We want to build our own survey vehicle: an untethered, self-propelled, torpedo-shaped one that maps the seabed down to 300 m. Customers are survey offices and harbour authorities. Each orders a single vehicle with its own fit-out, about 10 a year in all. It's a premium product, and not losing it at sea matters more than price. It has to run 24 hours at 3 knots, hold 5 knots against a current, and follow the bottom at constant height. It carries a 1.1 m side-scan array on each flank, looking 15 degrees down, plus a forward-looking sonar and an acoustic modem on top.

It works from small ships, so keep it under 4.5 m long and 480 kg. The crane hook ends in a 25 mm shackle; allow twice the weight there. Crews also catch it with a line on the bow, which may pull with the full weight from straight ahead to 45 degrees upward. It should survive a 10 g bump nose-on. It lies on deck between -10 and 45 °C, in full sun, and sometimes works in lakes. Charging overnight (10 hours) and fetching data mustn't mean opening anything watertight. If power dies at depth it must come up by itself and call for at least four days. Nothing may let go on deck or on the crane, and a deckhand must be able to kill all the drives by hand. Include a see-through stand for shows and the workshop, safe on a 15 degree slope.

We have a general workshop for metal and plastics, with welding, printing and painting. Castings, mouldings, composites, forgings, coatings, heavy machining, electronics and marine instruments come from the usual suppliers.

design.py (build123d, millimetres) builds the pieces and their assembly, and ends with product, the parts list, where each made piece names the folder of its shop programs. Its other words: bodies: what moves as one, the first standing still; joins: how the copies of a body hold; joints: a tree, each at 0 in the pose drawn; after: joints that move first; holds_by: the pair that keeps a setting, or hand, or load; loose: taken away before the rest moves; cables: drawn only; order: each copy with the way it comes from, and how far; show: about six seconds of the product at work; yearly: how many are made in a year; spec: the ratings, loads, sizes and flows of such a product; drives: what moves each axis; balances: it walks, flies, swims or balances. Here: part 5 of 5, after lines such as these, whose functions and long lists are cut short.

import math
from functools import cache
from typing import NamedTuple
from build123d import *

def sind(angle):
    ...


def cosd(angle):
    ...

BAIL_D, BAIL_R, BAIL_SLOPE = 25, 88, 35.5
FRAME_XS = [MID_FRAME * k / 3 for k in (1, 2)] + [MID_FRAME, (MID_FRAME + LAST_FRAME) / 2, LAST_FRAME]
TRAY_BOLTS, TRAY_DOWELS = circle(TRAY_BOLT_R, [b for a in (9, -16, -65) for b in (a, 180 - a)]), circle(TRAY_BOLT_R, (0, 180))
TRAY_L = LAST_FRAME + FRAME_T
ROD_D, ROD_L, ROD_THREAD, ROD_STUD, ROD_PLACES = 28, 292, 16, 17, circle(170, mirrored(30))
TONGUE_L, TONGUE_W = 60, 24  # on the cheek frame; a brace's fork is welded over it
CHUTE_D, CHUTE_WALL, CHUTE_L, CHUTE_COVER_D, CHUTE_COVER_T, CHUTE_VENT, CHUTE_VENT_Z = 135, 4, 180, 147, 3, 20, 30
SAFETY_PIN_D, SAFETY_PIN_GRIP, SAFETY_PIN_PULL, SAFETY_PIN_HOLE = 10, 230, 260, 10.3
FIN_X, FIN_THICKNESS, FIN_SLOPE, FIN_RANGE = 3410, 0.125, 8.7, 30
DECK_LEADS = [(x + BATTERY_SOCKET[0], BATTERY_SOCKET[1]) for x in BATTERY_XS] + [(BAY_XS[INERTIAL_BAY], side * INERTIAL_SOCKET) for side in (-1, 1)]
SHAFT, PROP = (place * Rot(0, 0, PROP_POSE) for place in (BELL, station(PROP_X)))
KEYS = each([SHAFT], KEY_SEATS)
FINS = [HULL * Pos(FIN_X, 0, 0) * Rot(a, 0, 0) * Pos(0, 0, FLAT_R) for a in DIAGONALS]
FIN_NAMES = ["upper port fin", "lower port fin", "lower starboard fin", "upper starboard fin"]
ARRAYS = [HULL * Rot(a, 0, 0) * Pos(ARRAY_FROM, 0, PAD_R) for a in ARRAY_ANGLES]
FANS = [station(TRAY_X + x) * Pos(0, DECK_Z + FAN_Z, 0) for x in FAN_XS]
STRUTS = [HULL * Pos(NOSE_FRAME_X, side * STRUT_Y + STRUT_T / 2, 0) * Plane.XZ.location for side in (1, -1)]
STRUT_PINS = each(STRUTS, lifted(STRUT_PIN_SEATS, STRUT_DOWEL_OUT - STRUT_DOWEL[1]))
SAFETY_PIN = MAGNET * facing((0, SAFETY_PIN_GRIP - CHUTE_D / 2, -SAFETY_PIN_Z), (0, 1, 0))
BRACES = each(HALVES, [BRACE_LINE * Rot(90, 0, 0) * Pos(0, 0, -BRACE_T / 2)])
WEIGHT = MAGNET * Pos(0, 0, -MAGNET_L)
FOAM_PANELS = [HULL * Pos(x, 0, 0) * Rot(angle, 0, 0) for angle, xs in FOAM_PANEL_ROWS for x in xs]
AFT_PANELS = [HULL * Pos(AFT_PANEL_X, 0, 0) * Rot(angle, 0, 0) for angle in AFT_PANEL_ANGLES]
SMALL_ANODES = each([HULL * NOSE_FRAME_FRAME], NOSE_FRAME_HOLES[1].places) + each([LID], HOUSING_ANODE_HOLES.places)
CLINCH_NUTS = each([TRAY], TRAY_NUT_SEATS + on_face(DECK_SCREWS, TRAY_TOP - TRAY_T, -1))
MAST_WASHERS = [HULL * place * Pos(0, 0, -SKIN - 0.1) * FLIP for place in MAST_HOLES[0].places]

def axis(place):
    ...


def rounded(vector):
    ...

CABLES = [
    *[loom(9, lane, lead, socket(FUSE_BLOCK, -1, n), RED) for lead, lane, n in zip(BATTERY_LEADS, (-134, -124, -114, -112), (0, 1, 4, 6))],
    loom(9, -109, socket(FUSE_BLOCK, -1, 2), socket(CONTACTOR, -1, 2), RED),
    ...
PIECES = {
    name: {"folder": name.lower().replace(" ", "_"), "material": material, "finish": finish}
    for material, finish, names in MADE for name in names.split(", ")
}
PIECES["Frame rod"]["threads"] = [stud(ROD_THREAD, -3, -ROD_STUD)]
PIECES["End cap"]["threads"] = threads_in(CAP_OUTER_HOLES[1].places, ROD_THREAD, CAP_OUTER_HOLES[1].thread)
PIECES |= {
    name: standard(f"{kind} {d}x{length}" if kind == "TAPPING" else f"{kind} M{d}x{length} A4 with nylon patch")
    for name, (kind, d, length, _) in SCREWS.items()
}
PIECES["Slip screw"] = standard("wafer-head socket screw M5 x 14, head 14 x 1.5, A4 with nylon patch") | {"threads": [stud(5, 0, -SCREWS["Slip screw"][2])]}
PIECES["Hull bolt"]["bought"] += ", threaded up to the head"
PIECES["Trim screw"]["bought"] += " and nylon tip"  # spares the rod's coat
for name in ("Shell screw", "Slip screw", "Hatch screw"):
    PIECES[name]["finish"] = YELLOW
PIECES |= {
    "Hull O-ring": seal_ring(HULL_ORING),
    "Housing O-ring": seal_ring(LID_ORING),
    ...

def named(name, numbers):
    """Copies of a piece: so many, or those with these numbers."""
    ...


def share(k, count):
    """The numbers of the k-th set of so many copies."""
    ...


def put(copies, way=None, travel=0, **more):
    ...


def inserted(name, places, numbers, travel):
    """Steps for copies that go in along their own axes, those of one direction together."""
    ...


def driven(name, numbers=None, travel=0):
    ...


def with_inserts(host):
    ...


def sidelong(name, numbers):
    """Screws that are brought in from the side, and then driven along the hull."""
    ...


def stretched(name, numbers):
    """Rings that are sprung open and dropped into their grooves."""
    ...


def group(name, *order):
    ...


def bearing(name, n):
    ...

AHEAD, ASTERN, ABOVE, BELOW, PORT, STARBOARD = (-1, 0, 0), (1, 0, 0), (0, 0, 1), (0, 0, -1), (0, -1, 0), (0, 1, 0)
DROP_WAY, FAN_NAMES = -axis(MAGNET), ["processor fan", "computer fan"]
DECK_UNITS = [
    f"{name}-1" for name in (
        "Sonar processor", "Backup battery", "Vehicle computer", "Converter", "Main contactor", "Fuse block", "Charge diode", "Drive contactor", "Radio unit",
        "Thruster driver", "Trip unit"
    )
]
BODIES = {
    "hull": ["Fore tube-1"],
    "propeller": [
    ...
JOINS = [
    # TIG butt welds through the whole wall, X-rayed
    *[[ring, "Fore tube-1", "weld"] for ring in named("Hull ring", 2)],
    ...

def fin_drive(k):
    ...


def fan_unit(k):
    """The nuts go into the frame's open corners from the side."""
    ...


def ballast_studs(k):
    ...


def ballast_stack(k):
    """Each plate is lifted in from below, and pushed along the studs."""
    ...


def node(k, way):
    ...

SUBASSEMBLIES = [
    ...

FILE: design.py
    group("aft hull", put("Aft tube-1"), put("Joint ring-1", AHEAD, 10), put("Hull ring-3", ASTERN, 10), stretched("Hull O-ring", (3, 4))),
    group(
        "fore cap", put("End cap-1"), stretched("Hull O-ring", (1, 2)),
        put([*named("Bulkhead connector", 6), "Depth sensor-1", "Pressure switch-1", "Blanking plug-1", "Vacuum port-1"], AHEAD, 55),
        put(named("Tray dowel", 2), ASTERN, 15),
    ),
    group(
        "aft cap", put("End cap-2"), stretched("Hull O-ring", (5, 6)),
        put([*named("Bulkhead connector", range(7, 12)), *named("Coaxial connector", 3), "Power connector-1", "Service connector-1", "Pinger-1"], ASTERN, 55)
    ),
    *[fan_unit(k) for k in range(len(FANS))],
    group(
        "deck", put("Electronics deck-1"), put(named("Grommet", len(DECK_LEADS)), ABOVE, 10), put([*DECK_UNITS, "@fan 1", "@fan 2"], ABOVE, 20),
        *driven("Unit screw"), *node(0, ABOVE), *node(1, ABOVE),
    ),
    group("inertial unit", put("Inertial plate-1"), put(named("Plate dowel", 2), ABOVE, 20), put("Inertial unit-1", ABOVE, 15)),
    group(
        "tray", put("Battery tray-1"), put("Tray flange-1", AHEAD, 10), *inserted("Clinch nut", CLINCH_NUTS, share(0, len(CLINCH_NUTS)), 5),
        put("@fore cap", AHEAD, 20), *sidelong("Tray screw", share(0, len(TRAY_BOLTS))),
        *[put(f"Tray frame-{k + 1}", ASTERN, TRAY_L - x + 10) for k, x in enumerate(FRAME_XS)], *driven("Frame screw"),
        put("Leak probe-1", ASTERN, 15), put("Leak probe-2", BELOW, 25),
        put([*named("Battery module", 4), "@inertial unit"], ABOVE, 330),
        *driven("Battery screw"), *driven("Inertial screw"), put("@deck", ASTERN, TRAY_L + 10), *driven("Deck screw"),
        put([*named("Battery plug", 4), *named("Inertial plug", 2)], ABOVE, 45),
    ),
    *[step for k in range(4) for step in fin_drive(k)],
    group(
        "propeller shaft", put("Propeller shaft-1"), put(bearing("Steady bearing", 1), AHEAD, 70), put(bearing("Thrust bearing", 1), ASTERN, 155),
        put(bearing("Thrust bearing", 2), ASTERN, 140), put("Bearing lock nut-1", ASTERN, 125), put("Parallel key-1", axis(KEYS[0]), 10),
    ),
    group("rotor", put("Rotor hub-1"), put("Motor rotor-1", AHEAD, 85)),
    group(
        "seal carrier", put("Seal carrier-1"), stretched("Carrier O-ring", 1), put("Inner propeller shaft seal-1", ASTERN, 25),
        put("Propeller seal support-1", ASTERN, 20), put("Propeller shaft seal-1", ASTERN, 20), stretched("Seal circlip", 1),
    ),
    group(
        "bell", put("Bearing bell-1"), stretched("Bell O-ring", 1), put("@propeller shaft", ASTERN, 140), put("@seal carrier", ASTERN, 125),
        *driven("Carrier screw"),
        put("@rotor", AHEAD, 60), put("Rotor washer-1", AHEAD, 50), *driven("Rotor screw", travel=70),
    ),
    group(
        "thruster", put("Thruster housing-1"), stretched("Housing O-ring", [2]), put("Motor stator-1", ASTERN, 135), put("@bell", ASTERN, 115),
        *driven("Bell screw"),
    ),
    group(
        "housing lid", put("Housing lid-1"), stretched("Housing O-ring", [1]),
        put([*named("Bulkhead connector", (12, 13)), "Power connector-2", "Vacuum port-2"], AHEAD, 55),
        put("Leak probe-3", ASTERN, 25), *node(2, ASTERN),
    ),
    group(
        "tail", put("Fin housing-1"), *[put(f"@fin drive {k + 1}", axis(fin), 100) for k, fin in enumerate(FINS)], *driven("Cartridge screw"),
        put("@housing lid", AHEAD, 30), put("Tail bulkhead-1", AHEAD, 40), *driven("Lid screw"), *ballast_studs(1),
        put("@thruster", ASTERN, 25), *driven("Thruster screw"), put("Buoyancy arch-1", ABOVE, 200), put("Buoyancy arch-2", BELOW, 200),
        put("Buoyancy ring-1", ASTERN, 460), put("Buoyancy ring-2", ASTERN, 400), put("Small buoyancy ring-1", ASTERN, 340),
        *inserted("Small anode", SMALL_ANODES, (2, 3), 10), *driven("Small anode screw", (2, 3)),
    ),
    group(
        "Doppler log", put("Payload shelf-1"), put(named("Log dowel", 2), BELOW, 10), put("Doppler log-1", BELOW, 25), *driven("Sensor screw", share(0, 4))
    ),
    group("chute", put("Weight chute-1"), put("Chute cover-1", -DROP_WAY, 10)),
    group(
        "release", put("Payload shelf-2"), put("@chute", DROP_WAY, 10), put("Release magnet-1", DROP_WAY, CHUTE_L + 20), *driven("Sensor screw", share(1, 4))
    ),
    group("bow sensors", put("Sonar shelf-1"), put("Altimeter-1", BELOW, 25), put("Forward sonar-1", ABOVE, 10), *driven("Sensor screw", range(9, 17))),
    group(
        "bail", put("Cheek frame-1"), put("Recovery bail-1", AHEAD, 100),
        *[put(f"Cheek brace-{k + 1}", Plane(brace).x_dir, TONGUE_L + 10) for k, brace in enumerate(BRACES)], put(named("Cheek foot", 2), ASTERN, 10),
    ),
    *[group(f"strut {k + 1}", put(f"Frame strut-{k + 1}"), *inserted("Strut dowel", STRUT_PINS, share(k, 2), 20)) for k in range(len(STRUTS))],
    group(
        "nose frame", put("Nose bulkhead-1"), put("Small anode-1", AHEAD, 10), *driven("Small anode screw", [1]),
        *ballast_studs(0), put("@bow sensors", AHEAD, 20), *driven("Shelf bolt"), put(named("Shelf nut", 2), ASTERN, 15),
    ),
    group("upper nose", put("Upper nose shell-1"), put("Nose window-1", (-0.707, 0, 0.707), 40)),
    group("eye", put("Eye base-1"), put("Lifting eye-1", ABOVE, 25), put("Eye gusset-1", ASTERN, 30)),
    group("top fairing", put("Top fairing-1"), put([*named("Modem guard", 2), *named("Vent bush", 2)], ABOVE, 10), *driven("Guard screw")),
    group(
        "mast", *with_inserts("Mast-1"),
        put(["Strobe-1", "Radio whip-1", "Wireless aerial-1", "Satellite aerial-1"], ABOVE, 30), put(named("Aerial nut", 4), BELOW, 150),
        put(["Strobe plug-1", *named("Coaxial plug", share(1, 3))], BELOW, 130), put("Stop switch-1", STARBOARD, 30),
    ),
    group("hatch frame", *with_inserts("Hatch frame-1")),
    group(
        "upper aft shell", put("Upper aft shell-1"), put("@hatch frame", BELOW, 240), put("@mast", ABOVE, 40),
        *inserted("Mast washer", MAST_WASHERS, share(0, 4), 10), *driven("Mast screw"),
    ),
    group("tail cone", *with_inserts("Tail cone-1")),
    group("propeller", *with_inserts("Propeller-1"), put("Propeller bush-1", AHEAD, 70), *driven("Bush screw")),

    group(
        "vehicle", put("@fore hull"), put("@aft hull", ASTERN, 40), *sidelong("Hull bolt", share(1, 12)), put("@tray", AHEAD, TRAY_L + 50),
        *driven("Hull bolt", share(0, 12)),
        put("@aft cap", ASTERN, 40), *driven("Hull bolt", share(2, 12)), put("Anode-1", AHEAD, 10), put(named("Anode", (2, 3)), ASTERN, 10),
        *driven("Anode screw"),
        put("@Doppler log", AHEAD, 20), *driven("Shelf screw", share(0, 2)), put(named("Cable plug", 6), AHEAD, 20), put(named("Frame rod", 4), AHEAD, 25),
        put(named("Trim weight", share(0, 2)), AHEAD, ROD_L), put(["@strut 1", "@strut 2"], AHEAD, ROD_L + 15), *driven("Strut screw", share(0, 2)),
        put("Buoyancy block-1", AHEAD, 130), put("Buoyancy block-2", AHEAD, 70), put("@nose frame", AHEAD, 160), *driven("Strut screw", share(1, 2)),
        put("@bail", AHEAD, 280), *driven("Bail screw"), put("@release", ASTERN, 20), *driven("Shelf screw", share(1, 2)),
        put([*named("Cable plug", range(7, 12)), *named("Coaxial plug", 3), "Power plug-1", "Run plug-1"], ASTERN, 20),
        put(named("Frame rod", share(1, 4)), ASTERN, 25),
        put(named("Trim weight", share(1, 2)), ASTERN, ROD_L), *driven("Trim screw"),
        put("Buoyancy block-3", ASTERN, 130), put("Buoyancy block-4", ASTERN, 70),
        put("@tail", ASTERN, 40), *driven("Rod screw"), put([*named("Cable plug", (12, 13)), "Power plug-2"], AHEAD, 20),
        *ballast_stack(0), *ballast_stack(1), *inserted("Buoyancy panel", FOAM_PANELS, share(0, len(FOAM_PANELS)), 40),
        *inserted("Aft buoyancy panel", AFT_PANELS, share(0, len(AFT_PANELS)), 80), stretched("Seam cord", 1), stretched("Mid seam cord", 1),
        *inserted("Side-scan array", ARRAYS, (1, 2), 30), put("Acoustic modem-1", ABOVE, 30), *driven("Sonar screw"),
        put("@top fairing", ABOVE, 220), put("Belly fairing-1", BELOW, 160), put("Sonar panel-1", PORT, 40), put("Sonar panel-2", STARBOARD, 40),
        *driven("Panel screw"),
        put("@upper nose", ABOVE, 240), put("Lower nose shell-1", BELOW, 240),
        *[put(f"Cheek strap-{n}", path=[[12 * cosd(BAIL_SLOPE), side * 12 * sind(BAIL_SLOPE), 0], [0, side * 40, 0]]) for n, side in ((1, 1), (2, -1))],
        *driven("Strap screw"),
        put("@tail cone", ASTERN, 330), *driven("Cone screw"), put("@upper aft shell", ABOVE, 240), put("Lower aft shell-1", BELOW, 240),
        *driven("Shell screw"), *driven("Slip screw"), put("Hatch cover-1", ABOVE, 20), *driven("Hatch screw"),
        put("@eye", ABOVE, 20), *driven("Eye bolt"), *inserted("Fin", FINS, share(0, 4), 60), *inserted("Fin washer", FINS, share(0, 4), 170),
        *driven("Fin screw", travel=190),
        put("Parallel key-2", axis(KEYS[1]), 10), put("@propeller", ASTERN, 100), put("Propeller washer-1", ASTERN, 40), put("Propeller nut-1", ASTERN, 40),
    ),
]

product = {
    "name": "A18 autonomous underwater vehicle",
    "yearly": 10,
    "balances": True,  # it swims. No controller keeps it upright: afloat its low centre of gravity does, and ashore its cradles
    "pieces": PIECES,
    "bodies": BODIES,
    "joins": JOINS,
    "joints": [
        {"name": "propeller", "type": "hinge", "on": "hull", "moves": "propeller", "at": rounded(PROP.position), "axis": AHEAD},
        *[
            {
                "name": fin, "type": "hinge", "on": "hull", "moves": fin, "at": rounded(place.position), "axis": rounded(axis(place)),
                "range": [-FIN_RANGE, FIN_RANGE]
            }
            for fin, place in zip(FIN_NAMES, FINS)
        ],
        *[{"name": fan, "type": "hinge", "on": "hull", "moves": fan, "at": rounded(place.position), "axis": ASTERN} for fan, place in zip(FAN_NAMES, FANS)],
        {  # it hangs on the permanent magnet until the coil is fed, and then falls free
            "name": "drop weight", "type": "slide", "on": "hull", "moves": "drop weight", "at": rounded(WEIGHT.position), "axis": rounded(DROP_WAY),
            "range": [0, CHUTE_L], "loose": True, "holds_by": ["Release magnet-1", "Drop weight-1"], "after": {"safety pin": SAFETY_PIN_PULL}
        },
        {
            "name": "safety pin", "type": "slide", "on": "hull", "moves": "safety pin", "at": rounded(SAFETY_PIN.position), "axis": rounded(axis(SAFETY_PIN)),
            "range": [0, SAFETY_PIN_PULL], "loose": True
        },
    ],
    "drives": [  # 3 knots take 4.5 N m at 310 rpm, and 5 knots 10.5 N m at 520 rpm; the propeller's peak is what its driver's 50 A give
        {"joint": "propeller", "by": ["Motor stator-1", "Motor rotor-1"], "rated": 12, "peak": 26, "speed": 4200, "brake": False},
        *[
            {"joint": fin, "by": [f"Fin servo-{k + 1}", f"Fin servo output-{k + 1}"], "rated": 5, "peak": 10, "speed": 60, "brake": False}
            for k, fin in enumerate(FIN_NAMES)
        ],
    ],
    "cables": CABLES,
    "order": [
        *SUBASSEMBLIES,
        put(named("Cradle web", 2)), put(["Cradle saddle-1", "Cradle saddle-3"], AHEAD, 30), put(["Cradle saddle-2", "Tail saddle-1"], ASTERN, 30),
        *driven("Cradle screw"), put("@vehicle", ABOVE, 320), put("Drop weight-1", path=[rounded(DROP_WAY * CHUTE_L), [0, 200, 0]]),
        put("Safety pin-1", axis(SAFETY_PIN), SAFETY_PIN_PULL), put("Arming key-1", STARBOARD, 20),
    ],
    "show": [
        {"move": {"safety pin": SAFETY_PIN_PULL}, "seconds": 0.5},
        *[
            {"move": dict.fromkeys(["propeller", *FAN_NAMES], 540 * (k + 1)) | dict(zip(FIN_NAMES, angles)), "seconds": 1.1, "steady": True}
            for k, angles in enumerate([(28, 28, -28, -28), (-28, -28, 28, 28), (28, -28, -28, 28), (-28, 28, 28, -28), (0, 0, 0, 0)])
        ],
        {"move": {"drop weight": CHUTE_L}, "seconds": 0.7},
    ],
    "spec": {
        "grams": 377500,
        "size": [4000, None, None],
        "depth_m": 300,
        "volts": 48,
        "watts": 420,
        "run_hours": 24,
        "ip": 68,
        "use": "outdoor, wet, salt water",
        "celsius": [-10, 45],
        "rpm": 700,
        "loads": [
            {"on": "Lifting eye-1", "newtons": 8300, "way": ABOVE},  # twice its weight
            {"on": "Recovery bail-1", "newtons": 4150, "way": AHEAD},  # its whole weight
            {"on": "Recovery bail-1", "newtons": 4150, "way": (-0.707, 0, 0.707)},  # on a line that leads up to a deck
            {"on": "Recovery bail-1", "newtons": 2100, "way": ABOVE},  # the nose lifted by it
            {"on": "Battery tray-1", "newtons": 12500, "way": AHEAD},  # a nose-on bump of 10 g
            {"joint": "propeller", "newton_metres": 26},
        ],
    },
}
